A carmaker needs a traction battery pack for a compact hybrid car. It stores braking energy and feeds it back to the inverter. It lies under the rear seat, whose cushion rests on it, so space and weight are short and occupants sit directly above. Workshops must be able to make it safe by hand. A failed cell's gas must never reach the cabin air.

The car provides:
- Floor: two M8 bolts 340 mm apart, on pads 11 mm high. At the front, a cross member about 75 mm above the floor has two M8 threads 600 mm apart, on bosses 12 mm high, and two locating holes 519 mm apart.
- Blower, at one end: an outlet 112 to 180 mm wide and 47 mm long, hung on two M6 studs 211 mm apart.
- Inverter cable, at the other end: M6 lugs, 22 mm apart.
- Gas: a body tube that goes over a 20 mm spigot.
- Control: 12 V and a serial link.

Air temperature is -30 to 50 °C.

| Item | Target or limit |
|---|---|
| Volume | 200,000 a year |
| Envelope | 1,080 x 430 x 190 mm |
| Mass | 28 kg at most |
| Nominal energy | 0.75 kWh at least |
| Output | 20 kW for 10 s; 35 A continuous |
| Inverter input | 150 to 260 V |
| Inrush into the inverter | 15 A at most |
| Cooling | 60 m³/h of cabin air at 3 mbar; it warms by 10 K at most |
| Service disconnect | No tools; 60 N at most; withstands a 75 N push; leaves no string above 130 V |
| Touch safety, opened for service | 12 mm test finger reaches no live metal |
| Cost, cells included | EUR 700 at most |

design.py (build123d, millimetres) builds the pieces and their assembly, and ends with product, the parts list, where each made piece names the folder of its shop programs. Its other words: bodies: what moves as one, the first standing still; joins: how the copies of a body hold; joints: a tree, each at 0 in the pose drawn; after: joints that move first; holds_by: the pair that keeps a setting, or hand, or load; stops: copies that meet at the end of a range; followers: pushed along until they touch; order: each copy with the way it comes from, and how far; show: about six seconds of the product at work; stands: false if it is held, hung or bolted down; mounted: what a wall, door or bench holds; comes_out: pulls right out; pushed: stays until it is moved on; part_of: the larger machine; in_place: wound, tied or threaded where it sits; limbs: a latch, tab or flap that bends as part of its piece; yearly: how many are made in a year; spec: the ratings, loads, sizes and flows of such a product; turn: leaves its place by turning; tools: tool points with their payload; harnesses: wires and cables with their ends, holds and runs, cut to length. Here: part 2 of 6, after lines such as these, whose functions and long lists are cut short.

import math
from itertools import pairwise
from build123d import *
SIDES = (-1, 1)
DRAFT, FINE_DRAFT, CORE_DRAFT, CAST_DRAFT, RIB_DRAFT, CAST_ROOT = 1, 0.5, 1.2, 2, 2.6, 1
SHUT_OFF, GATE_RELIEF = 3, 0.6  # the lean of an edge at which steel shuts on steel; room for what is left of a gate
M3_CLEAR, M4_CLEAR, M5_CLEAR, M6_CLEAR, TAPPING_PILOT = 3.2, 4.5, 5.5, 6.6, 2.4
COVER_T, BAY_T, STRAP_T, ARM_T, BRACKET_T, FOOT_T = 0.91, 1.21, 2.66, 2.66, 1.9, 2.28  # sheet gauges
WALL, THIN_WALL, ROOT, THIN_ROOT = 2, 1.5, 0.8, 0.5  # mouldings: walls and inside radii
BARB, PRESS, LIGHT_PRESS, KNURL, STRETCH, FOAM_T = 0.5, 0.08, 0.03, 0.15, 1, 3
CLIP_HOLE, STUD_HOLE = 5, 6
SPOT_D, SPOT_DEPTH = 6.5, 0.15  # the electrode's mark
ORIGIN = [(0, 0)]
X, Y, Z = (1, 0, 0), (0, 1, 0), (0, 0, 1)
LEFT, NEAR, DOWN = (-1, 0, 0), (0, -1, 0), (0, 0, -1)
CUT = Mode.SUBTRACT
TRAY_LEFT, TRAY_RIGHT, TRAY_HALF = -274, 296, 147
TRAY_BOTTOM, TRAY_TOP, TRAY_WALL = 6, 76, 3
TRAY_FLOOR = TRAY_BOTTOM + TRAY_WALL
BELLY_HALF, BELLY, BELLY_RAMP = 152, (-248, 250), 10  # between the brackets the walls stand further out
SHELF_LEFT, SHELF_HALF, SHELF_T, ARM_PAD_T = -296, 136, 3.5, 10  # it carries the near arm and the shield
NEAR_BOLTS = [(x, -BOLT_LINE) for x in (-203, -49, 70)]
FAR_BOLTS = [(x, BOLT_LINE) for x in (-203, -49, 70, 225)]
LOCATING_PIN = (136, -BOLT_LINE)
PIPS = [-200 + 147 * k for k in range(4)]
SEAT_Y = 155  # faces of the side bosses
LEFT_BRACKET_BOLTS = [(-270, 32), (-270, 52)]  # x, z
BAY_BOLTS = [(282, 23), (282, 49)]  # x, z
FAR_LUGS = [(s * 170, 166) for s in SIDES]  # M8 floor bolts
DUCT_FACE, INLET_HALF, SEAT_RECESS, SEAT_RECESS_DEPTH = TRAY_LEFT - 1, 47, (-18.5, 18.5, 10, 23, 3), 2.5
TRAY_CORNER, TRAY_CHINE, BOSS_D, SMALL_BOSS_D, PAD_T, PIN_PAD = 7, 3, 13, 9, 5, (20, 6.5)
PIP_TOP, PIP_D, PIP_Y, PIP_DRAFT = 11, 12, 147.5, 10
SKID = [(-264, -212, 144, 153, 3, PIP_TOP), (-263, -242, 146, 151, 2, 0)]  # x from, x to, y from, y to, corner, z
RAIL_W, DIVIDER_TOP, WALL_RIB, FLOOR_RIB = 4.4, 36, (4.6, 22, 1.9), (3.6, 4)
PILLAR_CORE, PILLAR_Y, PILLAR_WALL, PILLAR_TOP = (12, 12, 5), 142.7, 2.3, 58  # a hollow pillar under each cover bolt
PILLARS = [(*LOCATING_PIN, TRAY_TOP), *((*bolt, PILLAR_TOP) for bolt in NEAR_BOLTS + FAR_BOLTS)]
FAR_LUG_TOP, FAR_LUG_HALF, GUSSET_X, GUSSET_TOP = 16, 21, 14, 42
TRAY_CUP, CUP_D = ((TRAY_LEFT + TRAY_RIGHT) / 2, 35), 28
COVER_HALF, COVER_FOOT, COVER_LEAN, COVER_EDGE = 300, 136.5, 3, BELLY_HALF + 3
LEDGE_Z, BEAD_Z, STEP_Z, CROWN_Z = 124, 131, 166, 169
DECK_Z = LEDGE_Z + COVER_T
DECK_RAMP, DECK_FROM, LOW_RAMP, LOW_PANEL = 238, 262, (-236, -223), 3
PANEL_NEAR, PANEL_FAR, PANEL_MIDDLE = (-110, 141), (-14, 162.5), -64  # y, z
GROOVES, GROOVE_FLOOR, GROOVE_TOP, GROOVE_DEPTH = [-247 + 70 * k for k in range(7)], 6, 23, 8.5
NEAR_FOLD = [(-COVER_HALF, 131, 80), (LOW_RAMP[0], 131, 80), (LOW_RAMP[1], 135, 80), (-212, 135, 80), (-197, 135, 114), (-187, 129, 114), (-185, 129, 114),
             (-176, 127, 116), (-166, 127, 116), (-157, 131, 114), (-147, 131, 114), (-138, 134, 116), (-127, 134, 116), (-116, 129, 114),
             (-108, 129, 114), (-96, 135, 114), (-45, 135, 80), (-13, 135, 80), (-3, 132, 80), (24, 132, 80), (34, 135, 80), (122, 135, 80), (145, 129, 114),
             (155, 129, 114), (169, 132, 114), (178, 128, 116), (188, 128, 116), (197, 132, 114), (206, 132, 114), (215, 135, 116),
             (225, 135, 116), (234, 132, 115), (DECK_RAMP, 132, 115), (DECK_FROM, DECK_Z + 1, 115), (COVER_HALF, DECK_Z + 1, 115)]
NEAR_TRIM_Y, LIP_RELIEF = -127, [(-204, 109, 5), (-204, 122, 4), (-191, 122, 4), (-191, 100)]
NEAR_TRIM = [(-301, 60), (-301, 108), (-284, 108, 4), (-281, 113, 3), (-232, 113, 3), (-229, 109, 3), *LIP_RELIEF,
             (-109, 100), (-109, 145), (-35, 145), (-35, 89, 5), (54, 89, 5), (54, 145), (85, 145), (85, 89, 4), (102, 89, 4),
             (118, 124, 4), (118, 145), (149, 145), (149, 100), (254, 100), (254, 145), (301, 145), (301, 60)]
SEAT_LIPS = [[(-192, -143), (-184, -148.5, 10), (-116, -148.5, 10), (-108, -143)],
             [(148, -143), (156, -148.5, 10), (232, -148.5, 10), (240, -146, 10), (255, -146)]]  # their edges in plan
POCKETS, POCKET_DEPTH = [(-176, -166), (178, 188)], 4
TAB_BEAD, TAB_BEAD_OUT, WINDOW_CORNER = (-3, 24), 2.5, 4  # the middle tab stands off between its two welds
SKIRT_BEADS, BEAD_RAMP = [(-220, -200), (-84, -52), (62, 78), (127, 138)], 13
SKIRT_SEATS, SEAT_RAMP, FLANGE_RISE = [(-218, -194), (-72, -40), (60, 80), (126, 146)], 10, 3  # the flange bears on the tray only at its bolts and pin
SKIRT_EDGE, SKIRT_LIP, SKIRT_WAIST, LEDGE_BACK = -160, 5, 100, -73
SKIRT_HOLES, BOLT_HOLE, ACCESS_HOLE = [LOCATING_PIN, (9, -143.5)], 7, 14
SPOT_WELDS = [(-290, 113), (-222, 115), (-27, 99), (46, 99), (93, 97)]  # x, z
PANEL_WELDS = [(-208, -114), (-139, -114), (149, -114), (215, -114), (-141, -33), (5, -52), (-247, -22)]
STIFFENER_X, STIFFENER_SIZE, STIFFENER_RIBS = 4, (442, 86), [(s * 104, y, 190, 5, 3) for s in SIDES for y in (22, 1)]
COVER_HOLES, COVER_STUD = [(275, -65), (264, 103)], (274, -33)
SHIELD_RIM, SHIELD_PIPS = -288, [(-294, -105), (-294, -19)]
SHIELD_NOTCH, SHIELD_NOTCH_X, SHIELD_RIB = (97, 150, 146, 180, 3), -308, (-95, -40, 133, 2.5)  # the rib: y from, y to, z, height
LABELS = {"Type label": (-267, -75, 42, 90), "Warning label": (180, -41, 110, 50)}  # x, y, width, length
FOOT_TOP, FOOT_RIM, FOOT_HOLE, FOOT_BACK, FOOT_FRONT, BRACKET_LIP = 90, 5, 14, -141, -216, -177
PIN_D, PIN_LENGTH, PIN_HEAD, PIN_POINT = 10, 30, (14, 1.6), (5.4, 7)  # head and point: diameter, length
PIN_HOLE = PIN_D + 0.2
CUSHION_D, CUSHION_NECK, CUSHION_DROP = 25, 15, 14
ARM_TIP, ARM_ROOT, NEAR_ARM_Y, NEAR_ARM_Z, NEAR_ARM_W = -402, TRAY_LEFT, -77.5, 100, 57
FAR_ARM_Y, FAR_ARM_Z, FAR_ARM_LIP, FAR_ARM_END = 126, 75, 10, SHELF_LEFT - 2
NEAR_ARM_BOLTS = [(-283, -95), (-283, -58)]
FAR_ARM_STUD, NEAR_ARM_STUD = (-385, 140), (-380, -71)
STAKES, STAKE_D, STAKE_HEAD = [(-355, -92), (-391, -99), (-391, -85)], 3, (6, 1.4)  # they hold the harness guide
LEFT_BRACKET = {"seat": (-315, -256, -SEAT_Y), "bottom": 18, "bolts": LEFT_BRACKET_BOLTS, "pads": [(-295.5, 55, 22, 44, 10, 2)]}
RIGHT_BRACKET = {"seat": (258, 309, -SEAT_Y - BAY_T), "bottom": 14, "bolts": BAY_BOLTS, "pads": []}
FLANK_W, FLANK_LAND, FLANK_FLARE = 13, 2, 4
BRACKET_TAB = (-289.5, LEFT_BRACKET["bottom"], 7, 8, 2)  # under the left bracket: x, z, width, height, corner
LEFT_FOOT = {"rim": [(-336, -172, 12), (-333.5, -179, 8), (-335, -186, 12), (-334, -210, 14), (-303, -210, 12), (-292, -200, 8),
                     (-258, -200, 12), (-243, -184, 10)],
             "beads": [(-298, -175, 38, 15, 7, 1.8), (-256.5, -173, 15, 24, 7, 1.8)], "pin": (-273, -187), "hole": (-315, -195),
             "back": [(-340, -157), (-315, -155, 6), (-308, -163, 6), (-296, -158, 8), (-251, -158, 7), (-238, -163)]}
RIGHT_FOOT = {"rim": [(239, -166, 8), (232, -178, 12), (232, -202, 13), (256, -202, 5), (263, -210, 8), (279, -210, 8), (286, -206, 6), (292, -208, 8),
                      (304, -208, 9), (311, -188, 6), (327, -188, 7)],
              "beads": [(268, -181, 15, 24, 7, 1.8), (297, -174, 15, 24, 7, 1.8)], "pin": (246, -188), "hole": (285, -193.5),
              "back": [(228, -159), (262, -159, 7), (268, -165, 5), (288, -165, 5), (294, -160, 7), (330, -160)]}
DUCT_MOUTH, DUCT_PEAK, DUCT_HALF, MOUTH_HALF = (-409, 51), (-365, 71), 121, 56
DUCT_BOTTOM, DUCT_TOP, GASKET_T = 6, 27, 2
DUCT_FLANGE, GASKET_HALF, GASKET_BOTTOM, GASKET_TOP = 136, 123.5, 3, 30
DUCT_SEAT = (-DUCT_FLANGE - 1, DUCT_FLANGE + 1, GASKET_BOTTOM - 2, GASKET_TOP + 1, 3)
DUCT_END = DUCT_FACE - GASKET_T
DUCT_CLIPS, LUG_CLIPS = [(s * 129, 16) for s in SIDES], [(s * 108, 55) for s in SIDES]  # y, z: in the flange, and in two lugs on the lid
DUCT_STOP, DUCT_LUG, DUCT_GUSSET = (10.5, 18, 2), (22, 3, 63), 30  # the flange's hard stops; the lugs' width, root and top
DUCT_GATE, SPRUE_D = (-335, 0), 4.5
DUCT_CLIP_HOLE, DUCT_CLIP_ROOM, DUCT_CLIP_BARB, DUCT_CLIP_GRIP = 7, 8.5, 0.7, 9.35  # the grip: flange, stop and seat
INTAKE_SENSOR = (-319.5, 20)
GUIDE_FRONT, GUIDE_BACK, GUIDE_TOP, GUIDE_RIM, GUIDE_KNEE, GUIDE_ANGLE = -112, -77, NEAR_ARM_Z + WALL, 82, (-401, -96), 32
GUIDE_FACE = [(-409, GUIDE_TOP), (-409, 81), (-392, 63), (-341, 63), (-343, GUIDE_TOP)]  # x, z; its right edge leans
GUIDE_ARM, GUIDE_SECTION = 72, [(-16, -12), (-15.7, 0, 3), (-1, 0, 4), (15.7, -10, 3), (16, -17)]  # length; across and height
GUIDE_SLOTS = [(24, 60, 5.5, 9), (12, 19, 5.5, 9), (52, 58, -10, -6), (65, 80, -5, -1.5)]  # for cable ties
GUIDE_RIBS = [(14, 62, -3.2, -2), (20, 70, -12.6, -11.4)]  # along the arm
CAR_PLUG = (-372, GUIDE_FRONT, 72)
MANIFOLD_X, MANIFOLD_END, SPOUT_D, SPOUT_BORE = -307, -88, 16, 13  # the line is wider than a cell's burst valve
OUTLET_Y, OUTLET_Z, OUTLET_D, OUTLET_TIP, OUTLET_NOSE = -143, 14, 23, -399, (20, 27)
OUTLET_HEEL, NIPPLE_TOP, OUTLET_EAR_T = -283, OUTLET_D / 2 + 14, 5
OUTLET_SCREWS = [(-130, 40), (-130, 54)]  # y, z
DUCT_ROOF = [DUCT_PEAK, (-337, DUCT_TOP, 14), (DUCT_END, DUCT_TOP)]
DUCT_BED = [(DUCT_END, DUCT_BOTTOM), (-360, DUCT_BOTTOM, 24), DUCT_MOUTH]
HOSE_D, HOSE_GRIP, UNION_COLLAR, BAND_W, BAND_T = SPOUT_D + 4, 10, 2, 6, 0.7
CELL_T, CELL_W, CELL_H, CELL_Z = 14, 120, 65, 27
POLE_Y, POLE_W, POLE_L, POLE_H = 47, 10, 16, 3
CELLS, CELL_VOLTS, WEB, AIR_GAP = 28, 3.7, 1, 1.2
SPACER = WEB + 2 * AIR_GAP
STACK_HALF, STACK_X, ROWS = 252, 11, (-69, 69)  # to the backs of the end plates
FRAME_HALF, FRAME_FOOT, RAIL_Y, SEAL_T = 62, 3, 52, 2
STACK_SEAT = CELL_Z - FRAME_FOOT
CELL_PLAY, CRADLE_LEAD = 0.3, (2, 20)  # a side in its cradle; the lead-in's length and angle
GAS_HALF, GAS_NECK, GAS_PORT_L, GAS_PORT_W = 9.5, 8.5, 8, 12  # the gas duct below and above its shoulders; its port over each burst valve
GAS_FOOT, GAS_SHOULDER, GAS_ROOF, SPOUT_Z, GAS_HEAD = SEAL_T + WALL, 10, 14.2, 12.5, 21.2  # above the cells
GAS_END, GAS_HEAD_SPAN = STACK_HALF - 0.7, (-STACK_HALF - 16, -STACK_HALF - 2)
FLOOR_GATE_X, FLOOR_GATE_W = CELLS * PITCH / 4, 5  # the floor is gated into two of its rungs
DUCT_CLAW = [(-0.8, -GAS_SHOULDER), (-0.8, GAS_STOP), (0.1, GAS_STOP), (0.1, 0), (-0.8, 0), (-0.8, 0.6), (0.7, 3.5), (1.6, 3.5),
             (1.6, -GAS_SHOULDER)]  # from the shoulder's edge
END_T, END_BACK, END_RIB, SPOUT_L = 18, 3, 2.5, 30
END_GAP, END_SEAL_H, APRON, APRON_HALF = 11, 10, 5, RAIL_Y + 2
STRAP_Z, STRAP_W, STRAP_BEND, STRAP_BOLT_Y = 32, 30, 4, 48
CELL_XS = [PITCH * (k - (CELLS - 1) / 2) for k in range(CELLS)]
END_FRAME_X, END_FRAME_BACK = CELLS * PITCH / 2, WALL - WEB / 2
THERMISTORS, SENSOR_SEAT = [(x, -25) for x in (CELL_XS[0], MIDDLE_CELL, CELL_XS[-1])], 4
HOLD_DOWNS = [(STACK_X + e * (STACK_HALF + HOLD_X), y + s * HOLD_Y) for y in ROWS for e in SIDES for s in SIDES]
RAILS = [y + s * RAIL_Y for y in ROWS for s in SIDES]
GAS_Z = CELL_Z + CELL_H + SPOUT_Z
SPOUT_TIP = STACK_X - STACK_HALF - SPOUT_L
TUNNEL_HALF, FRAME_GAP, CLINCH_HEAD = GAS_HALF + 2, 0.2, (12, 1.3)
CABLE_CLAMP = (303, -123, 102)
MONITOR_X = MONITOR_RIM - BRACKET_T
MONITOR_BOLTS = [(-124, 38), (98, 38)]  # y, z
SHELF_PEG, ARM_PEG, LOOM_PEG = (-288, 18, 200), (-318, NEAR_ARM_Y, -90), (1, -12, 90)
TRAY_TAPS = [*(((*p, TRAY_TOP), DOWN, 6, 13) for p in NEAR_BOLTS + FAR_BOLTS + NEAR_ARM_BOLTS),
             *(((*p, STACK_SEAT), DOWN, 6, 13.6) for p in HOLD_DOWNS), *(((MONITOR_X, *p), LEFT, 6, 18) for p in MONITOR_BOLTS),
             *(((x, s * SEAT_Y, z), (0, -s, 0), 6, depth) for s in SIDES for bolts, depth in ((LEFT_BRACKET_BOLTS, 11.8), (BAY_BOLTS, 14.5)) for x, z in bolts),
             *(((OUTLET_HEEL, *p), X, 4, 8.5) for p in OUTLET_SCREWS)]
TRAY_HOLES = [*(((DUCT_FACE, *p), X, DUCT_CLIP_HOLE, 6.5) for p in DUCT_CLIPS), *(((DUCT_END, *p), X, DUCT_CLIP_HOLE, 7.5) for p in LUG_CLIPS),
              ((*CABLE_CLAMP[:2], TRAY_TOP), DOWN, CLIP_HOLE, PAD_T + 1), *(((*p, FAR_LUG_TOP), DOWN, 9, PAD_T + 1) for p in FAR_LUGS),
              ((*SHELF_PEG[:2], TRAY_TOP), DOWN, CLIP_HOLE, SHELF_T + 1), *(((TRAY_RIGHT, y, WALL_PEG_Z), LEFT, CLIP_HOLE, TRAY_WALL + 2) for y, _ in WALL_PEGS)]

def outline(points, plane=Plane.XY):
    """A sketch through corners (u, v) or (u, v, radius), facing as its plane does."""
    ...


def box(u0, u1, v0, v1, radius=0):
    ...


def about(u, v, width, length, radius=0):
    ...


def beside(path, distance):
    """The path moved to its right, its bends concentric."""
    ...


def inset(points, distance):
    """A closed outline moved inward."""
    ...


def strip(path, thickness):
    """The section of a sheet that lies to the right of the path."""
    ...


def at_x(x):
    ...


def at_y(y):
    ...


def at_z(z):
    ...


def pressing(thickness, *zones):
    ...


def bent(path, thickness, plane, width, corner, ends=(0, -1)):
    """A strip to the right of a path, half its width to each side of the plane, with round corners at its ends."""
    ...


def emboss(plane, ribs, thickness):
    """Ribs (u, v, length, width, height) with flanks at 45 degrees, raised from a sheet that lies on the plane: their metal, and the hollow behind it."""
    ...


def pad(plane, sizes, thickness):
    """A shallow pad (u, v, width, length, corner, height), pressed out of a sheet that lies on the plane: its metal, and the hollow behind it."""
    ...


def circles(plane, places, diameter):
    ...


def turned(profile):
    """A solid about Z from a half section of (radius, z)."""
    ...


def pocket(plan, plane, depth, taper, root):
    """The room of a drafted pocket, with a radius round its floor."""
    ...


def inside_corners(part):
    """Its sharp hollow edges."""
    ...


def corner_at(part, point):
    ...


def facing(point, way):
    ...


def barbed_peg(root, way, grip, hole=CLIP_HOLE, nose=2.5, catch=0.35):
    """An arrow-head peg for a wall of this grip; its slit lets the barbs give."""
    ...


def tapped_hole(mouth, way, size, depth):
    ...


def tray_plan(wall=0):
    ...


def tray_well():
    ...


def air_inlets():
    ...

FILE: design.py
def tray_room():
    """The inside of the tray, with its plenum rails, ribs and bosses"""
    floor, inner, (width, depth, corner) = at_z(TRAY_FLOOR), BELLY_HALF - TRAY_WALL, PILLAR_CORE
    with BuildPart() as room:
        add(tray_well())
        for y, height in [*((y, STACK_SEAT - SEAL_T) for y in RAILS), (0, DIVIDER_TOP)]:
            extrude(outline(box(TRAY_LEFT, TRAY_RIGHT, y - RAIL_W / 2, y + RAIL_W / 2), floor), height - TRAY_FLOOR, taper=RIB_DRAFT, mode=CUT)
        extrude([outline(about((a + b) / 2, s * inner, *WALL_RIB), floor) for a, b in pairwise(PIPS) for s in SIDES], 60, taper=CORE_DRAFT, mode=CUT)
        for x, y, top in PILLARS:
            pillar = about(x, math.copysign(PILLAR_Y + depth / 2, y), width, 2 * depth, corner)
            extrude(outline(inset(pillar, -PILLAR_WALL), floor), top - TRAY_FLOOR, taper=CORE_DRAFT, mode=CUT)
        for x, y in NEAR_BOLTS + FAR_BOLTS:
            boss = about(x, y + math.copysign(BOSS_D / 2, y), BOSS_D, 2 * BOSS_D, 6)
            extrude(outline(inset(boss, 0.8), at_z(PILLAR_TOP)), TRAY_TOP - PILLAR_TOP, taper=CAST_DRAFT, mode=CUT)
        extrude(circles(floor, HOLD_DOWNS, 13), STACK_SEAT - TRAY_FLOOR, taper=RIB_DRAFT, mode=CUT)
    return room.part


def tray_underside():
    """Pips, on which it stands, and a skid at each left corner."""
    pips, under, (rib, depth) = at_z(PIP_TOP), at_z(TRAY_BOTTOM), FLOOR_RIB
    with BuildPart() as underside:
        for s in SIDES:
            loft([outline(box(x0, x1, s * y0, s * y1, corner), at_z(z)) for x0, x1, y0, y1, corner, z in SKID])
        extrude(circles(pips, [(x, s * PIP_Y) for x in PIPS for s in SIDES], PIP_D), -PIP_TOP, taper=PIP_DRAFT)
        extrude([outline(about(x, 0, rib, 270, 1.2), under) for x in PIPS], -depth, taper=5)
        extrude(outline(about(*TRAY_CUP, 530, rib, 1.2), under), -depth, taper=5)
        extrude(circles(under, [TRAY_CUP], CUP_D), -TRAY_BOTTOM, taper=PIP_DRAFT)
    return underside.part


def tray_left_end():
    """The duct's seat, bosses for its lugs and for the vent outlet, and a shelf with a pad under each bolt of the near arm"""
    root = TRAY_LEFT + WALL
    with BuildPart() as end:
        extrude(outline(box(*DUCT_SEAT), at_x(DUCT_FACE + 8)), -8, taper=3)
        extrude(circles(at_x(root), OUTLET_SCREWS, SMALL_BOSS_D), OUTLET_HEEL - root, taper=CAST_DRAFT)
        extrude(circles(at_x(root), LUG_CLIPS, BOSS_D), DUCT_END - root, taper=CAST_DRAFT)
        extrude(outline(about(0, TRAY_TOP, 2 * SHELF_HALF, 2 * SHELF_T, 1.5), at_x(root)), SHELF_LEFT - root, taper=CORE_DRAFT)
        for x, y in NEAR_ARM_BOLTS:
            extrude(outline(about(y, TRAY_TOP, BOSS_D, 2 * ARM_PAD_T, 2), at_x(root)), x - BOSS_D / 2 - root, taper=CAST_DRAFT)
        split(bisect_by=at_z(TRAY_TOP), keep=Keep.BOTTOM)
    return end.part


def tray_lug(x, y):
    """A gusseted lug for a far floor bolt"""
    root, tip, half = BELLY_HALF - TRAY_WALL, y + 13, FAR_LUG_HALF
    gusset = ((root, 2.3, GUSSET_TOP), (y + 4, 1.5, FAR_LUG_TOP + 3))  # y, half thickness, top
    with BuildPart() as lug:
        with BuildPart() as plate:
            extrude(outline([(x - half, root), (x + half, root), (x + half - 2, tip, 8), (x - half + 2, tip, 8)], at_z(FAR_LUG_TOP)), -PAD_T)
            fillet([edge for edge in plate.edges() if edge.center().Y > root + 1], CAST_ROOT)
        for middle in (x - GUSSET_X, x + GUSSET_X):
            with BuildPart() as rib:
                loft([outline(box(middle - t, middle + t, FAR_LUG_TOP - 2, top), at_y(at)) for at, t, top in gusset], ruled=True)
                fillet([edge for edge in rib.edges() if edge.center().Y > root + 1 and edge.center().Z > FAR_LUG_TOP], CAST_ROOT)
    return lug.part


def pillar_cores(margin=0):
    return [pocket(inset(about(x, math.copysign(PILLAR_Y, y), *PILLAR_CORE), -margin), Plane.XY, top - TRAY_WALL + margin, CORE_DRAFT, CAST_ROOT)
            for x, y, top in PILLARS]


def tray_casting():
    top, root, (clamp_x, clamp_y, _) = at_z(TRAY_TOP), TRAY_HALF - TRAY_CORNER, CABLE_CLAMP
    boss = turned([(0, root), (BOSS_D / 2 + 0.3, root, CAST_ROOT), (BOSS_D / 2 - 0.3, SEAT_Y), (0, SEAT_Y)])
    with BuildPart() as tray:
        add(pocket(tray_plan(), top, TRAY_BOTTOM - TRAY_TOP, DRAFT, TRAY_CHINE))
        add([tray_underside(), tray_left_end(), *(tray_lug(*p) for p in FAR_LUGS)])
        # Bosses for the brackets, the far arm, the bay and the monitor; pads for the cover's locating pin and the cable clamp
        add([facing((x, 0, z), (0, s, 0)) * boss for s in SIDES for x, z in LEFT_BRACKET_BOLTS + BAY_BOLTS])
        extrude(circles(at_x(TRAY_RIGHT - WALL), MONITOR_BOLTS, BOSS_D), MONITOR_X - TRAY_RIGHT + WALL, taper=CAST_DRAFT)
        extrude(circles(top, [LOCATING_PIN], PIN_PAD[0]), -PIN_PAD[1], taper=5)
        extrude(outline(about(clamp_x - BOSS_D / 2, clamp_y, 2 * BOSS_D, BOSS_D, 6), top), -PAD_T, taper=5)
        fillet(inside_corners(tray.part), CAST_ROOT)
        add(tray_room(), mode=CUT)
        fillet(inside_corners(tray.part), CAST_ROOT)
        extrude(circles(top, [LOCATING_PIN], 4), 4, taper=5)
        # The pillars, the cup and the middle of the duct's seat are cored
        add(pillar_cores(), mode=CUT)
        add(pocket(about(*TRAY_CUP, CUP_D - 8, CUP_D - 8, 9.9), at_z(TRAY_FLOOR), -5, PIP_DRAFT, CAST_ROOT), mode=CUT)
        add(pocket(box(*SEAT_RECESS), at_x(DUCT_FACE), SEAT_RECESS_DEPTH, 5, CAST_ROOT), mode=CUT)
        add(air_inlets(), mode=CUT)
    return tray.part


def make_tray():
    with BuildPart() as tray:
        add(tray_casting())
        add([tapped_hole(*tap) for tap in TRAY_TAPS], mode=CUT)
        add([Solid.make_cylinder(d / 2, depth, Plane(mouth, z_dir=way)) for mouth, way, d, depth in TRAY_HOLES], mode=CUT)
    return tray.part


def skirt_y(z):
    """The outside of the skirt's leaning wall."""
    return -COVER_FOOT + (z - TRAY_TOP) * math.tan(math.radians(COVER_LEAN))


def apron_y(z):
    return skirt_y(z) - COVER_T / math.cos(math.radians(COVER_LEAN))


def panel_plane(x, y):
    """On the cover's sloping panel."""
    slope = (PANEL_FAR[1] - PANEL_NEAR[1]) / (PANEL_FAR[0] - PANEL_NEAR[0])
    z = PANEL_NEAR[1] + slope * (y - PANEL_NEAR[0]) - LOW_PANEL * (x <= LOW_RAMP[0])
    return Plane((x, y, z), (1, 0, 0), (0, -slope, 1))


def panel_point(x, y):
    return y, DECK_Z if x >= DECK_FROM else panel_plane(x, y).origin.Z


def near_path(x, fold, lip):
    """The near half of the cover's top face, before trimming: seat lip, apron, fold and panel."""
    out = TAB_BEAD_OUT * (TAB_BEAD[0] <= x <= TAB_BEAD[1])
    near, corner, hem = panel_point(x, PANEL_NEAR[0] - 10 * (x <= LOW_RAMP[0])), (apron_y(fold) - out, fold), apron_y(lip) - out
    crown = -POCKET_DEPTH if any(a <= x <= b for a, b in POCKETS) else 0.3
    knee = (0.4 * corner[0] + 0.6 * near[0], 0.4 * fold + 0.6 * near[1] + crown)
    return [(hem - 15.5, lip - 11), (hem - 8, lip, 5), (apron_y(lip + 1) - out, lip + 1, 2.5),
            (*corner, 5), (*knee, 8), (*near, 12), panel_point(x, PANEL_MIDDLE)]


def far_path(x):
    """Its far half: panel, step, grooved crown, far wall and flange."""
    low = LOW_PANEL * (x <= LOW_RAMP[0])
    groove = GROOVE_DEPTH * (x == LOW_RAMP[0] or any(abs(x - g) <= GROOVE_FLOOR for g in GROOVES))
    top = [(PANEL_FAR[0], PANEL_FAR[1] - low, 4), (-9, STEP_Z - low / 2, 4), (55, CROWN_Z + 1 - groove * 0.6, 150)]
    if x >= DECK_FROM:
        top = [(6, DECK_Z, 6), (30, 150, 6), (75, CROWN_Z, 40)]
    return [panel_point(x, PANEL_MIDDLE), *top, (133, CROWN_Z - groove, 10), (COVER_FOOT, TRAY_TOP + COVER_T, 2.5), (COVER_EDGE + 2, TRAY_TOP + COVER_T)]


def cover_zones():
    grooves = [g + half for g in GROOVES for half in (-GROOVE_TOP, -GROOVE_FLOOR, GROOVE_FLOOR, GROOVE_TOP)]
    grooves[2:4] = LOW_RAMP  # the first groove runs out with the low panel
    return [(x, near_path(x, fold, lip)) for x, fold, lip in NEAR_FOLD], [(x, far_path(x)) for x in (-COVER_HALF, *grooves, DECK_RAMP, DECK_FROM, COVER_HALF)]


def make_upper_cover():
    sheet = pressing(COVER_T, *cover_zones())
    tops = [sheet.find_intersection_points(Axis((*weld, CROWN_Z), DOWN))[0] for weld in PANEL_WELDS]
    with BuildPart() as scrap:
        extrude(outline(NEAR_TRIM, at_y(NEAR_TRIM_Y)), 40)
        for before, here, after in zip(NEAR_TRIM, NEAR_TRIM[1:], NEAR_TRIM[2:-2]):  # the cut-outs have round corners in plan
            if here[1] > BEAD_Z:
                reach = math.copysign(WINDOW_CORNER + 1, before[0] + after[0] - 2 * here[0])
                x, y, past = here[0], NEAR_TRIM_Y, NEAR_TRIM_Y - WINDOW_CORNER - 1
                extrude(outline([(x, past), (x, y, WINDOW_CORNER), (x + reach, y), (x - reach, y + 1)], at_z(LEDGE_Z)), CROWN_Z - LEDGE_Z, mode=CUT)
        for lip in SEAT_LIPS:
            extrude(outline([*lip, (lip[-1][0], -160), (lip[0][0], -160)], at_z(95)), 25)
        extrude(outline(box(DECK_FROM - 3, 310, -140, -80, 3), at_z(100)), 40)
        extrude(outline(box(290, 310, 88, 170, 3), at_z(60)), 120)
        for places, diameter in ((COVER_HOLES, ACCESS_HOLE), ([COVER_STUD], STUD_HOLE), (SHIELD_PIPS, CLIP_HOLE), (FAR_BOLTS, BOLT_HOLE)):
            extrude(circles(at_z(70), places, diameter), 110)
        walls = [Plane((x, apron_y(z), z), (1, 0, 0), (0, -1, math.tan(math.radians(COVER_LEAN)))) for x, z in SPOT_WELDS]
        for wall in walls + [Plane(point, z_dir=normal) for point, normal in tops]:
            extrude(circles(wall, ORIGIN, SPOT_D), SPOT_DEPTH, both=True)
    with BuildPart() as cover:
        add(sheet)
        add(scrap.part, mode=CUT)
    return cover.part


def make_cover_stiffener():  # spot-welded under the panel, on which the seat cushion lies
    ribs, hollows = emboss(Plane.XY, STIFFENER_RIBS, COVER_T)
    with BuildPart() as stiffener:
        extrude(outline(about(0, 0, *STIFFENER_SIZE, 5)), COVER_T)
        add(ribs)
        add(hollows, mode=CUT)
    return stiffener.part


def skirt_zones():
    """Its joggled flange with the lower wall, and the upper wall with its beaded ledge."""
    def flange(seat):
        z = TRAY_TOP + COVER_T + FLANGE_RISE * (not seat)
        return [(SKIRT_EDGE, z - SKIRT_LIP), (SKIRT_EDGE, z, 2.8), (skirt_y(z), z, 2.5), waist]

    def ledge(bead):
        z = BEAD_Z if bead else LEDGE_Z
        return [waist, (skirt_y(z), z, 4.5), (LEDGE_BACK, z)]

    def rows(path, stretches, ramp):
        inner = [(x, path(on)) for a, b in stretches for x, on in ((a - ramp, False), (a, True), (b, True), (b + ramp, False))]
        return [(-COVER_HALF, path(False)), *inner, (COVER_HALF, path(False))]

    waist = (skirt_y(SKIRT_WAIST), SKIRT_WAIST)
    return rows(flange, SKIRT_SEATS, SEAT_RAMP), rows(ledge, SKIRT_BEADS, BEAD_RAMP)


def make_cover_skirt():
    with BuildPart() as skirt:
        add(pressing(COVER_T, *skirt_zones()))
        extrude(outline([(-301, -140), (-285, -140), (-285, -116, 3), (DECK_FROM - 6, -116, 5), (DECK_FROM - 6, -60), (-301, -60)], at_z(118)), 20, mode=CUT)
        for x0, x1 in ((-301, -238), (234, 301)):  # the lip stops at the brackets
            extrude(outline(box(x0, x1, -170, -TRAY_HALF - 2), at_z(TRAY_TOP)), 2 * SKIRT_LIP, both=True, mode=CUT)
        for places, diameter in ((NEAR_BOLTS, BOLT_HOLE), (SKIRT_HOLES, CLIP_HOLE)):
            extrude(circles(at_z(TRAY_TOP), places, diameter), 2 * FLANGE_RISE, mode=CUT)
    return skirt.part


def make_label(name):
    with BuildPart() as label:
        extrude(outline(about(0, 0, *LABELS[name][2:], 3)), 0.15)
    return label.part


# ---- Brackets and stud arms

def bracket_rows(seat, bottom):
    def path(flare):
        under, face = FOOT_TOP - FOOT_T - BRACKET_T, y - BRACKET_T - flare
        return [(face, bottom), (face, under, BRACKET_T + 1), (BRACKET_LIP, under)]

    left, right, y = seat
    flank = [(0, 0), (FLANK_W - FLANK_LAND, FLANK_FLARE), (FLANK_W, FLANK_FLARE)]
    return [*((left - run, path(flare)) for run, flare in flank[::-1]), *((right + run, path(flare)) for run, flare in flank)]


def bracket(seat, bottom, bolts, pads):
    back = at_y(seat[2])
    with BuildPart() as plate:
        add(pressing(BRACKET_T, bracket_rows(seat, bottom)))
        for metal, hollow in [pad(back, sizes, BRACKET_T) for sizes in pads]:
            add(metal)
            add(hollow, mode=CUT)
        extrude(circles(back, bolts, M6_CLEAR), BRACKET_T, mode=CUT)
    return plate.part


def make_left_bracket():
    with BuildPart() as plate:
        add(bracket(**LEFT_BRACKET))
        extrude(outline(about(*BRACKET_TAB), at_y(-SEAT_Y)), BRACKET_T)
        extrude(outline(box(-249, -230, FOOT_TOP - 2 * FOOT_RIM, FOOT_TOP + FOOT_RIM, 3), at_y(-SEAT_Y)), 30, mode=CUT)  # room for the foot's rim
    return plate.part


def make_right_bracket():
    return bracket(**RIGHT_BRACKET)


def foot_form(rim, beads, depth=0):
    """What lies under a mounting foot's top face, or with a depth under its underside: a turned-down rim on three sides, and two beads."""
    bottom, top = FOOT_TOP - 2 * FOOT_RIM, FOOT_TOP - depth
    with BuildPart() as form:
        extrude(outline(inset([(rim[0][0], FOOT_BACK, 8), *rim, (rim[-1][0], FOOT_BACK, 8)], depth), at_z(bottom)), top - bottom)
        fillet(form.edges().group_by(Axis.Z)[-1], 2 * FOOT_T - depth)
        add([pad(at_z(FOOT_TOP - FOOT_T), bead, FOOT_T)[depth > 0] for bead in beads])
    return form.part


def foot(rim, beads, back, pin, hole):
    with BuildPart() as pan:
        add(foot_form(rim, beads))
        add(foot_form(rim, beads, FOOT_T), mode=CUT)
        extrude(outline([*back, (back[-1][0], FOOT_FRONT), (back[0][0], FOOT_FRONT)], at_z(FOOT_TOP - FOOT_RIM)), 2 * FOOT_RIM, mode=Mode.INTERSECT)
        for place, diameter in ((pin, PIN_HOLE), (hole, FOOT_HOLE)):
            extrude(circles(at_z(FOOT_TOP), [place], diameter), FOOT_RIM, both=True, mode=CUT)
    return pan.part


def make_left_foot():
    return foot(**LEFT_FOOT)


def make_right_foot():
    return foot(**RIGHT_FOOT)


def pin_shank():
    tip, point = PIN_POINT
    return [(0, -PIN_LENGTH), (tip / 2, -PIN_LENGTH), (PIN_D / 2, point - PIN_LENGTH), (PIN_D / 2, 0)]


def pin_head():
    head, height = PIN_HEAD
    return [(head / 2, 0), (head / 2, height / 2), ((head - height) / 2, height), (0, height)]


def make_locating_pin():
    """It finds its hole in the car's cross member as the pack is lowered in."""
    with BuildPart() as pin:
        add(turned(pin_shank() + pin_head()))
    return pin.part


def make_cushion():
    bore, neck, outer = (PIN_D - STRETCH) / 2, CUSHION_NECK / 2, CUSHION_D / 2
    with BuildPart() as cushion:
        add(turned([(bore, -FOOT_T), (neck, -FOOT_T), (neck, -FOOT_RIM), (outer, -FOOT_RIM), (outer - 1, -CUSHION_DROP, 3), (bore, -CUSHION_DROP)]))
    return cushion.part


def make_far_arm():
    """A channel. Its far side runs on as a web, which is bolted to the tray's side"""
    back, lip, bend = SEAT_Y + BRACKET_T, FAR_ARM_Z - FAR_ARM_LIP, 2 * BRACKET_T
    (x, low), (_, high) = LEFT_BRACKET_BOLTS
    section = [(FAR_ARM_Y, lip), (FAR_ARM_Y, FAR_ARM_Z, bend), (back, FAR_ARM_Z, bend), (back, 0)]
    side = [(ARM_TIP, TRAY_TOP), (ARM_TIP, lip - 6, 3), (FAR_ARM_END - 25, 47, 20), (x - 12, low - 10, 6), (x + 10, low - 10, 5),
            (x + 10, high + 9.5, 5), (FAR_ARM_END, high + 9.5, 3), (FAR_ARM_END, TRAY_TOP)]
    with BuildPart() as arm:
        extrude(outline(strip(section, BRACKET_T), at_x(ARM_TIP)), -ARM_TIP)
        extrude(outline(side, at_y(back)), back, mode=Mode.INTERSECT)
        fillet([edge for edge in arm.edges().filter_by(Axis.Y) if abs(edge.center().Z - lip) < 0.01], 2)
        extrude(circles(at_y(back), LEFT_BRACKET_BOLTS, M6_CLEAR), BRACKET_T, mode=CUT)
        extrude(circles(at_z(FAR_ARM_Z), [FAR_ARM_STUD], STUD_HOLE), -BRACKET_T, mode=CUT)
    return arm.part


def make_near_arm():
    riser, root_z = -343, TRAY_TOP + ARM_T
    path = [(ARM_TIP + 3, NEAR_ARM_Z), (riser, NEAR_ARM_Z, STRAP_BEND + ARM_T), (riser, root_z, STRAP_BEND), (ARM_ROOT, root_z)]
    with BuildPart() as arm:
        add(bent(path, ARM_T, at_y(NEAR_ARM_Y), NEAR_ARM_W, 3))
        extrude(circles(at_z(TRAY_TOP), NEAR_ARM_BOLTS, M6_CLEAR), ARM_T, mode=CUT)
        extrude(circles(at_z(NEAR_ARM_Z), [NEAR_ARM_STUD], STUD_HOLE), -ARM_T, mode=CUT)
        extrude(circles(at_z(NEAR_ARM_Z), STAKES, STAKE_D + 0.25), -ARM_T, mode=CUT)
        extrude(circles(at_z(TRAY_TOP), [ARM_PEG], CLIP_HOLE), ARM_T, mode=CUT)
    return arm.part


# ---- Air and gas

def duct_body(wall=0):
    """The duct's flaring trough, before it is cut to its roof; with a wall, the air in it."""
    side = beside([(DUCT_MOUTH[0] - 12, MOUTH_HALF - 10), (-326, DUCT_HALF + 1.5, 30), (DUCT_END + 5, DUCT_HALF + 1.5)], wall)
    bed = beside(DUCT_BED, wall)
    with BuildPart() as body:
        extrude(outline([*side, *((p[0], -p[1], *p[2:]) for p in side[::-1])], at_z(80)), -80, taper=DRAFT)
        extrude(outline([(DUCT_END + wall, bed[0][1]), *bed[1:], (bed[-1][0], 80), (DUCT_END + wall, 80)], at_y(0)), 150, both=True, mode=Mode.INTERSECT)
        chines = [e for e in body.edges() if e.bounding_box().size.X > 0.1 and e.center().Z < DUCT_PEAK[1]]
        lips = [e for e in body.edges() if e.center().X < bed[-1][0] + 0.1 and e.bounding_box().size.Z > 1 and e not in chines]
        fillet(chines + lips, 3 - wall)
    return body.part

def over_duct_shell():
    rim = [(DUCT_MOUTH[0] - 5, DUCT_MOUTH[1] - 3), *beside([*DUCT_ROOF[:-1], (DUCT_END + 5, DUCT_TOP)], WALL)]
    with BuildPart() as over:
        extrude(outline([*rim, (rim[-1][0] + 5, 90), (rim[0][0] - 5, 90)], Plane.XZ), 200, both=True)
    return over.part


def make_duct_shell():
    with BuildPart() as shell:
        add(duct_body())
        extrude(circles(at_z(DUCT_BOTTOM), [DUCT_GATE], SPRUE_D + 0.4), GASKET_BOTTOM - DUCT_BOTTOM, taper=CAST_DRAFT)  # the sprue's stub
        ears = [(DUCT_FLANGE - 0.4, GASKET_BOTTOM, 3), (DUCT_FLANGE, DUCT_TOP)]
        with BuildPart():
            extrude(outline([*ears, *((-p[0], *p[1:]) for p in ears[::-1])], at_x(DUCT_END)), -2 * WALL)
            split(bisect_by=Plane((DUCT_END - WALL, 0, DUCT_TOP - 5), z_dir=X).rotated((0, -FINE_DRAFT, 0)))
        fillet(inside_corners(shell.part), ROOT)
        add(duct_body(WALL), mode=CUT)
        add(over_duct_shell(), mode=CUT)
        extrude([outline(about(*p, *DUCT_STOP), at_x(DUCT_END)) for p in DUCT_CLIPS], GASKET_T, taper=DRAFT)  # they set the gasket's squeeze
        extrude(circles(at_x(DUCT_FACE), DUCT_CLIPS, DUCT_CLIP_ROOM), -GASKET_T - WALL, mode=CUT)
    return shell.part


def duct_lug(y):
    """A gusseted lug on the duct's lid. Its clip stands well above the flange's, so that the two hold the overhang"""
    width, root, top = DUCT_LUG
    with BuildPart() as lug:
        extrude(outline(box(DUCT_END - DUCT_GUSSET, DUCT_END + 1, y - width / 2, y + width / 2), at_z(DUCT_TOP)), top - DUCT_TOP, taper=FINE_DRAFT)
        bay = box(DUCT_END - 2 * DUCT_GUSSET, DUCT_END - root, y - width / 2 + WALL, y + width / 2 - WALL, ROOT)
        extrude(outline(bay, at_z(DUCT_TOP)), top - DUCT_TOP, taper=-FINE_DRAFT, mode=CUT)
        side = [(DUCT_END, DUCT_TOP), (DUCT_END, top), (DUCT_END - root - 1, top), (DUCT_END - DUCT_GUSSET, DUCT_TOP)]
        extrude(outline(side, at_y(y)), width, both=True, mode=Mode.INTERSECT)
    return lug.part


def make_duct_lid():
    with BuildPart() as lid:
        extrude(outline(strip(DUCT_ROOF, WALL), at_y(0)), 150, both=True)
        add(duct_body(), mode=Mode.INTERSECT)
        add([duct_lug(y) for y, _ in LUG_CLIPS])
        extrude(circles(at_x(DUCT_END), LUG_CLIPS, DUCT_CLIP_ROOM), -DUCT_LUG[1], mode=CUT)
        extrude(circles(at_z(DUCT_TOP), [INTAKE_SENSOR], 9), SENSOR_SEAT - THIN_WALL - WALL)
        extrude(circles(at_z(DUCT_TOP), [INTAKE_SENSOR], CLIP_HOLE), 3, both=True, mode=CUT)
    return lid.part


def make_duct_gasket():  # drawn free: the duct squeezes it by a third
    with BuildPart() as gasket:
        extrude(outline(box(-GASKET_HALF, GASKET_HALF, GASKET_BOTTOM, GASKET_TOP, 3)), FOAM_T)
        extrude(outline(box(-118, 118, 9, 24, 3)), FOAM_T, mode=CUT)
    return gasket.part


def make_rail_seal():  # drawn free; it runs from one end seal to the other
    with BuildPart() as seal:
        extrude(outline(about(0, 0, 2 * (STACK_HALF + END_T), 6)), FOAM_T)
    return seal.part


def gas_floor_rebate():
    return Solid.extrude_taper(outline(inset(box(GAS_HEAD_SPAN[0], GAS_END, -GAS_NECK, GAS_NECK), -0.1), at_z(SEAL_T)), (0, 0, WALL), DRAFT)


def gas_skirt_notches():
    """They clear what is left of the floor's two gates."""
    with BuildPart() as notches:
        extrude([outline(about(s * FLOOR_GATE_X, GAS_NECK, FLOOR_GATE_W + 2, 2 * WALL), at_z(SEAL_T)) for s in SIDES], WALL, taper=SHUT_OFF)
    return notches.solids()


def gas_ports(width):
    return [outline(about(x, 0, GAS_PORT_L, width, 3)) for x in CELL_XS]


def make_gas_seal():  # drawn free
    """A sponge ladder under the gas duct. Squeezed by a third, it closes a ring round each burst valve, on that cell's own lid."""
    with BuildPart() as seal:
        extrude(outline(about(0, 0, 2 * (END_FRAME_X + END_FRAME_BACK), 2 * GAS_NECK, 3)), FOAM_T)
        extrude(gas_ports(GAS_PORT_W + 1), FOAM_T, mode=CUT)
    return seal.part


def gas_duct_body(wall=0):
    """The duct over a row, with a taller head at its left end; with a wall, the gas in it."""
    left, right = GAS_HEAD_SPAN
    with BuildPart() as body:
        for end, top in ((GAS_END, GAS_ROOF), (right, GAS_HEAD)):
            extrude(outline(inset(box(left, end, -GAS_NECK, GAS_NECK), wall), at_z(GAS_FOOT)), top - wall - GAS_FOOT, taper=FINE_DRAFT)
        eaves = [edge for edge in body.edges().filter_by(Axis.X) if edge.center().Z > GAS_SHOULDER]
        fillet(eaves, ROOT + THIN_WALL - wall)
    return body.part


def spout_bore():
    tip = -STACK_HALF - SPOUT_L
    return Solid.make_cone(SPOUT_BORE / 2, SPOUT_BORE / 2 - 0.2, GAS_HEAD_SPAN[0] + WALL - tip, Plane((tip, 0, SPOUT_Z), z_dir=X))


def make_gas_duct():
    """Welded on its floor it is one closed tube from the burst valves to the spout. The frames' claws hold it down by its shoulders."""
    root = GAS_HEAD_SPAN[0] + 1
    with BuildPart() as duct:
        add(gas_duct_body())
        extrude(outline(about(0, 0, 2 * GAS_END, 2 * GAS_HALF), at_z(SEAL_T)), GAS_SHOULDER - SEAL_T, taper=FINE_DRAFT)
        extrude(circles(at_x(root), [(0, SPOUT_Z)], SPOUT_D + 0.2), -STACK_HALF - SPOUT_L - root, taper=FINE_DRAFT)
        chamfer(duct.edges().sort_by(Axis.X)[0], THIN_ROOT)
        add([gas_duct_body(THIN_WALL), gas_floor_rebate(), *gas_skirt_notches()], mode=CUT)
        add(spout_bore(), mode=CUT)
    return duct.part


def make_gas_duct_floor():
    """A tongue all round locates the duct, and is the shear joint of their weld."""
    plan = box(GAS_HEAD_SPAN[0], GAS_END, -GAS_NECK, GAS_NECK)
    with BuildPart() as floor:
        extrude(outline(inset(plan, THIN_WALL), at_z(WALL)), ROOT, taper=FINE_DRAFT)
        extrude(outline(inset(plan, THIN_WALL + ROOT), at_z(WALL)), ROOT, taper=-DRAFT, mode=CUT)
        extrude(outline(plan), WALL)
        extrude(gas_ports(GAS_PORT_W), WALL, mode=CUT)
    return floor.part


def end_seal_section():
    return [(0, 0), (END_GAP, 0), (END_GAP, END_SEAL_H), (END_GAP - THIN_WALL, END_SEAL_H), (APRON + THIN_WALL, FOAM_T), (0, FOAM_T)]


def make_end_seal():  # drawn free
    """Its back is stuck to the tray's end wall; the end plate's apron comes down flat on its lip."""
    with BuildPart() as seal:
        extrude(outline(end_seal_section()), APRON_HALF, both=True)
    return seal.part


def shield_body(wall=0):
    roof = [(y, panel_plane(-COVER_HALF, y).origin.Z - COVER_T - 0.1) for y in (PANEL_NEAR[0], -8)]
    section = beside([(-135.5, 60), (-132, 130, 9), (*roof[0], 30), (*roof[1], 30), (131.5, 162, 12), (135, 60)], wall)
    end = beside([(-343, -140), (-329, -30, 200), (-321, 45, 200), (-322, 140)], wall)
    with BuildPart() as body:
        extrude(outline(section, at_x(SHIELD_RIM + wall)), -60, taper=FINE_DRAFT)
        extrude(outline([*end, (0, 140), (0, -140)], at_z(50)), 130, mode=Mode.INTERSECT)
        fillet([e for e in body.edges() if e.bounding_box().max.X < -310 and e.bounding_box().max.Z > 70], 7 - wall)
    return body.part


def shield_notch():
    return Solid.extrude_taper(outline(box(*SHIELD_NOTCH), at_x(SHIELD_NOTCH_X)), (SHIELD_RIM - SHIELD_NOTCH_X, 0, 0), -SHUT_OFF)


def make_end_shield():
    start, end, level, height = SHIELD_RIB
    with BuildPart() as shield:
        add(shield_body())
        with BuildPart():
            extrude(outline(box(start, end, level - 0.8, level + 0.8), at_x(-325)), -20, taper=FINE_DRAFT)
            add(Pos(-height, 0) * shield_body(), mode=Mode.INTERSECT)
        add([shield_body(WALL), shield_notch()], mode=CUT)
        split(bisect_by=at_z(TRAY_TOP))
        extrude(outline(about(NEAR_ARM_Y, TRAY_TOP, NEAR_ARM_W + 3, 2 * ARM_T + 3, 1), at_x(SHIELD_RIM)), -60, taper=FINE_DRAFT, mode=CUT)
        for pip in SHIELD_PIPS:  # the cover drops over them
            top = at_z(panel_plane(*pip).origin.Z + 1)
            extrude(circles(top, [pip], CLIP_HOLE - 0.3), -3, taper=-DRAFT)
            extrude(circles(top, [pip], CLIP_HOLE / 2), -2.5, taper=DRAFT, mode=CUT)
    return shield.part


def guide_arm():
    return Plane((*GUIDE_KNEE, GUIDE_TOP)).rotated((0, 0, 180 - GUIDE_ANGLE))


def guide_path():
    return [(GUIDE_FRONT, GUIDE_FACE[2][1]), (GUIDE_FRONT + 0.4, GUIDE_TOP, 5), (GUIDE_BACK, GUIDE_TOP)]


def guide_end():
    """The outline of the end wall, whose back edge leans."""
    return [*guide_path()[:2], (GUIDE_BACK + 5.3, GUIDE_TOP, 3), (GUIDE_BACK + 7.4, GUIDE_FACE[2][1])]


def along_guide_arm(section):
    """A section drawn out along the slanted arm, from the middle of the guide's end wall."""
    arm = guide_arm()
    with BuildPart() as prism:
        extrude(outline(section, Plane(arm.origin, arm.y_dir, arm.x_dir)), GUIDE_ARM + 1, both=True)
        extrude(outline(about(0, 0, 2 * GUIDE_ARM, GUIDE_ARM), arm.offset(GUIDE_RIM - GUIDE_TOP)), GUIDE_ARM, taper=SHUT_OFF, mode=Mode.INTERSECT)
        split(bisect_by=at_x(GUIDE_FACE[0][0] + WALL / 2), keep=Keep.BOTTOM)
    return prism.part


def under_guide_arm():
    first, last, rim = GUIDE_SECTION[0], GUIDE_SECTION[-1], GUIDE_RIM - GUIDE_TOP
    return along_guide_arm([(first[0] - 0.5, rim), first, *beside(GUIDE_SECTION, WALL / 2), last, (last[0] + 0.5, rim)])


def guide_moulding():
    """The harness guide without its stakes."""
    left, back = GUIDE_FACE[0][0], GUIDE_BACK + 8
    with BuildPart() as guide:
        extrude(outline(strip(guide_path(), WALL), at_x(left)), 90)
        extrude(outline(GUIDE_FACE, at_y(back)), 50, mode=Mode.INTERSECT)
        with BuildPart():  # end wall
            extrude(outline(strip([(left - 0.3, GUIDE_RIM), (left, GUIDE_TOP + 1)], WALL), at_y(back)), 50)
            extrude(outline(guide_end(), at_x(left)), 2 * WALL, both=True, mode=Mode.INTERSECT)
        with BuildPart():  # under the arm its draft runs the other way
            extrude(outline([(left - 0.3, GUIDE_RIM), (left - 0.7, GUIDE_TOP), (left + 0.5, GUIDE_TOP), (left + 0.5, GUIDE_RIM)], at_y(back)), 50)
            add(under_guide_arm(), mode=Mode.INTERSECT)
        add(along_guide_arm(strip(GUIDE_SECTION, WALL)))
        extrude([outline(box(*slot, 1.5), guide_arm()) for slot in GUIDE_SLOTS], -10, mode=CUT)
        extrude([outline(about(-365, y, 42, 1.2, THIN_ROOT), at_z(GUIDE_TOP)) for y in (GUIDE_BACK - 2, GUIDE_FRONT + 7)], WALL)
        fillet([edge for edge in inside_corners(guide.part) if edge.center().Z > GUIDE_TOP - 0.01], THIN_ROOT)
        extrude([outline(box(*rib, THIN_ROOT), guide_arm()) for rib in GUIDE_RIBS], 1.2)
        extrude(outline(about(CAR_PLUG[0], GUIDE_FRONT + 2.8, 10, 2.4), at_z(NEAR_ARM_Z)), CAR_PLUG[2] - 5 - NEAR_ARM_Z, taper=FINE_DRAFT)
        fillet([edge for edge in inside_corners(guide.part) if edge.center().X > GUIDE_KNEE[0]], ROOT)
        for x, radius in ((left + WALL, ROOT), (left - WALL, THIN_ROOT)):  # on both sides of the end wall
            fillet(corner_at(guide.part, (x, GUIDE_BACK - 5, NEAR_ARM_Z)), radius)
        extrude(circles(at_y(GUIDE_FRONT), [CAR_PLUG[::2]], CLIP_HOLE), -2 * WALL, mode=CUT)
    return guide.part


def make_harness_guide():
    head, height = STAKE_HEAD
    with BuildPart() as guide:
        add(guide_moulding())
        extrude(circles(at_z(NEAR_ARM_Z), STAKES, STAKE_D), -ARM_T)
        extrude(circles(at_z(NEAR_ARM_Z - ARM_T), STAKES, head), -height)
    return guide.part


def make_car_connector():
    with BuildPart() as connector:
        extrude(outline(box(-12, 0, -6, 6, 2), at_x(0)), 20, both=True)
        extrude(outline([(-8, 6), (-5, 11), (1, 11), (4, 6)], at_y(-2)), 7)
        extrude(outline(box(-10.5, -1.5, -4.5, 4.5, 1), at_x(-20)), 12, mode=CUT)
        add(barbed_peg((0, 0, 0), Y, 2 * WALL - 0.2))
    return connector.part


def make_push_clip(grip):
    with BuildPart() as clip:
        add(turned([(0, 1.6), (5, 1.6), (6.5, 0.6), (6.5, 0), (0, 0)]))
        add(barbed_peg((0, 0, 0), DOWN, grip, DUCT_CLIP_HOLE, catch=DUCT_CLIP_BARB))
    return clip.part


def make_vent_manifold():
    branches, reach, far = [(y, 0) for y in ROWS], SPOUT_TIP + HOSE_GRIP - MANIFOLD_X, ROWS[1] + 10
    with BuildPart() as manifold:
        extrude(circles(at_y(far), ORIGIN, HOSE_D + 1), far - MANIFOLD_END - HOSE_GRIP)
        extrude(circles(at_y(MANIFOLD_END), ORIGIN, HOSE_D), -HOSE_GRIP)
        extrude(circles(at_x(0), branches, HOSE_D), reach)
        extrude(circles(at_y(far - 3), ORIGIN, SPOUT_BORE + 0.5), far - MANIFOLD_END, mode=CUT)
        extrude(circles(at_x(0), branches, SPOUT_BORE), reach, mode=CUT)
        extrude(circles(at_x(reach), branches, SPOUT_D - STRETCH), -HOSE_GRIP, mode=CUT)
        extrude(circles(at_y(MANIFOLD_END), ORIGIN, SPOUT_D - STRETCH), -HOSE_GRIP, mode=CUT)
    return manifold.part


def make_hose_union():
    with BuildPart() as union:
        add(turned(box(SPOUT_BORE / 2, SPOUT_D / 2, -HOSE_GRIP, UNION_COLLAR + HOSE_GRIP, 0.5)))
        add(turned(box(SPOUT_D / 2, HOSE_D / 2, 0, UNION_COLLAR)))
    return union.part


def make_hose_clamp():  # a spring band, whose ears point along x
    bore = HOSE_D - 0.2
    with BuildPart() as clamp:
        extrude(circles(Plane.XY, ORIGIN, bore + 2 * BAND_T), BAND_W / 2, both=True)
        extrude([outline(about(bore / 2, s * 3, 8, BAND_T)) for s in SIDES], BAND_W / 3, both=True)
        extrude(circles(Plane.XY, ORIGIN, bore), BAND_W, both=True, mode=CUT)
    return clamp.part


def make_vent_hose():
    way = [(MANIFOLD_END - UNION_COLLAR, GAS_Z), (-120, GAS_Z), (-120, 69), (OUTLET_Y, 49), (OUTLET_Y, OUTLET_Z + 13)]
    with BuildPart() as hose:
        with BuildLine(at_x(0)):
            FilletPolyline(*way, radius=18)
        with BuildSketch(at_y(way[0][0])):
            with Locations((0, GAS_Z)):
                Circle(HOSE_D / 2)
                Circle((SPOUT_D - STRETCH) / 2, mode=CUT)
        sweep()
    return hose.part


def outlet_bores():
    tip = OUTLET_TIP - MANIFOLD_X
    return [Solid.make_cone(8.5, 6.8, SPOUT_D / 2 - tip, at_x(tip)), Solid.make_cone(SPOUT_BORE / 2 - 0.25, SPOUT_BORE / 2, NIPPLE_TOP)]


def outlet_heel():
    """The hollow behind the end of the bore"""
    floor = SPOUT_D / 2 + 2.5
    return Solid.make_cone(6.8, 7.4, OUTLET_HEEL - MANIFOLD_X - floor, at_x(floor))


def outlet_ear_back():
    return Plane((OUTLET_HEEL - MANIFOLD_X - OUTLET_EAR_T, OUTLET_D / 2 - 2, 0), z_dir=X).rotated((0, 0, -DRAFT))


def make_vent_outlet():
    tip, heel, (nose, length), body = OUTLET_TIP - MANIFOLD_X, OUTLET_HEEL - MANIFOLD_X, OUTLET_NOSE, OUTLET_D / 2
    screws = [(y - OUTLET_Y, z - OUTLET_Z) for y, z in OUTLET_SCREWS]
    (y, low), (_, high), land, bead = *screws, 6, nose / 2 + BARB
    with BuildPart() as outlet:
        revolve(outline([(tip, 0), (tip, bead, 1), (tip + 7, bead), (tip + 8, nose / 2), (tip + length, nose / 2), (tip + length + 1, body), (tip / 2, body),
                         (heel, body - 1), (heel, 0)]), Axis.X)
        extrude(circles(Plane.XY, ORIGIN, SPOUT_D), NIPPLE_TOP)
        fillet(outlet.edges().sort_by(Axis.Z)[-1], 0.8)
        # The ear by which it is screwed to the tray
        ear = [(0, 0), (body - 2, 0), (y + land, low - land, 8), (y + land, high + land, 5), (y - land, high + land, 5), (0, body + 1)]
        with BuildPart():
            extrude(outline(ear, at_x(heel)), -OUTLET_EAR_T - 1)
            extrude(circles(at_x(heel), screws, M4_CLEAR), -OUTLET_EAR_T - 1, mode=CUT)
            split(bisect_by=outlet_ear_back())
        add([*outlet_bores(), outlet_heel()], mode=CUT)
    return outlet.part


# ---- Stacks

def make_cell():
    with BuildPart() as cell:
        extrude(outline(about(0, 0, CELL_T, CELL_W, 1.5)), CELL_H)
        for s, corner in ((1, 0), (-1, 2)):  # the positive pole has square corners
            extrude(outline(about(0, s * POLE_Y, POLE_W, POLE_L, corner), at_z(CELL_H)), POLE_H)
        extrude(outline(about(0, 0, 7, 12, 3), at_z(CELL_H)), -0.5, mode=CUT)  # burst valve
    return cell.part


def make_cell_frame():
    """A ribbed web between two cells, with half a cradle for each, open at the top, and two claws for the gas duct."""
    seat, lug, low, high = CELL_W / 2 + CELL_PLAY, FRAME_HALF + 3, STRAP_Z - STRAP_W / 2 - 0.1, STRAP_Z + STRAP_W / 2 + 0.1
    floor, lip, reach, (lead, flare) = THIN_WALL - FRAME_FOOT, RAIL_Y - 6, (CELL_T - FRAME_GAP) / 2, CRADLE_LEAD
    cradle = [(lip, -FRAME_FOOT), (FRAME_HALF, -FRAME_FOOT), (FRAME_HALF, low - WALL), (lug, low - WALL), (lug, low), (FRAME_HALF, low),
              (FRAME_HALF, high), (lug, high), (lug, high + WALL), (seat, high + WALL), (seat, floor),
              *((RAIL_Y + s * THIN_WALL / 2, z) for s, z in ((1, floor), (1, 0), (-1, 0), (-1, floor))), (lip, floor)]
    with BuildPart() as frame:
        extrude(outline(box(-seat - 1, seat + 1, -WALL, CELL_H), Plane.YZ), WEB / 2, both=True)
        extrude(outline(box(-FRAME_HALF, FRAME_HALF, CELL_H - WALL, CELL_H), Plane.YZ), SPACER / 2, both=True)
        for k in range(-4, 5):  # air rises between the ribs and leaves over the cradle's sides
            extrude(outline(box(12 * k - 0.6, 12 * k + 0.6, 0, 58 - 3 * abs(k)), Plane.YZ), SPACER / 2, both=True)
        fillet(inside_corners(frame.part), THIN_ROOT)
        for section in (cradle, [(-y, z) for y, z in cradle]):
            extrude(outline(section, Plane.YZ), SPACER / 2, both=True)
            for s in SIDES:  # they stop short of the next frame, so that the ribs press the cell
                extrude(outline(section, at_x(s * SPACER / 2)), s * reach, taper=FINE_DRAFT)
        for s in SIDES:
            extrude(outline(box(-seat, seat, 0, CELL_H), at_x(s * (SPACER / 2 + reach - lead))), s * lead, taper=-flare, mode=CUT)
            extrude(outline([(s * (GAS_HALF + y), CELL_H + GAS_SHOULDER + z) for y, z in DUCT_CLAW], Plane.YZ), SPACER / 2, both=True)
    return frame.part
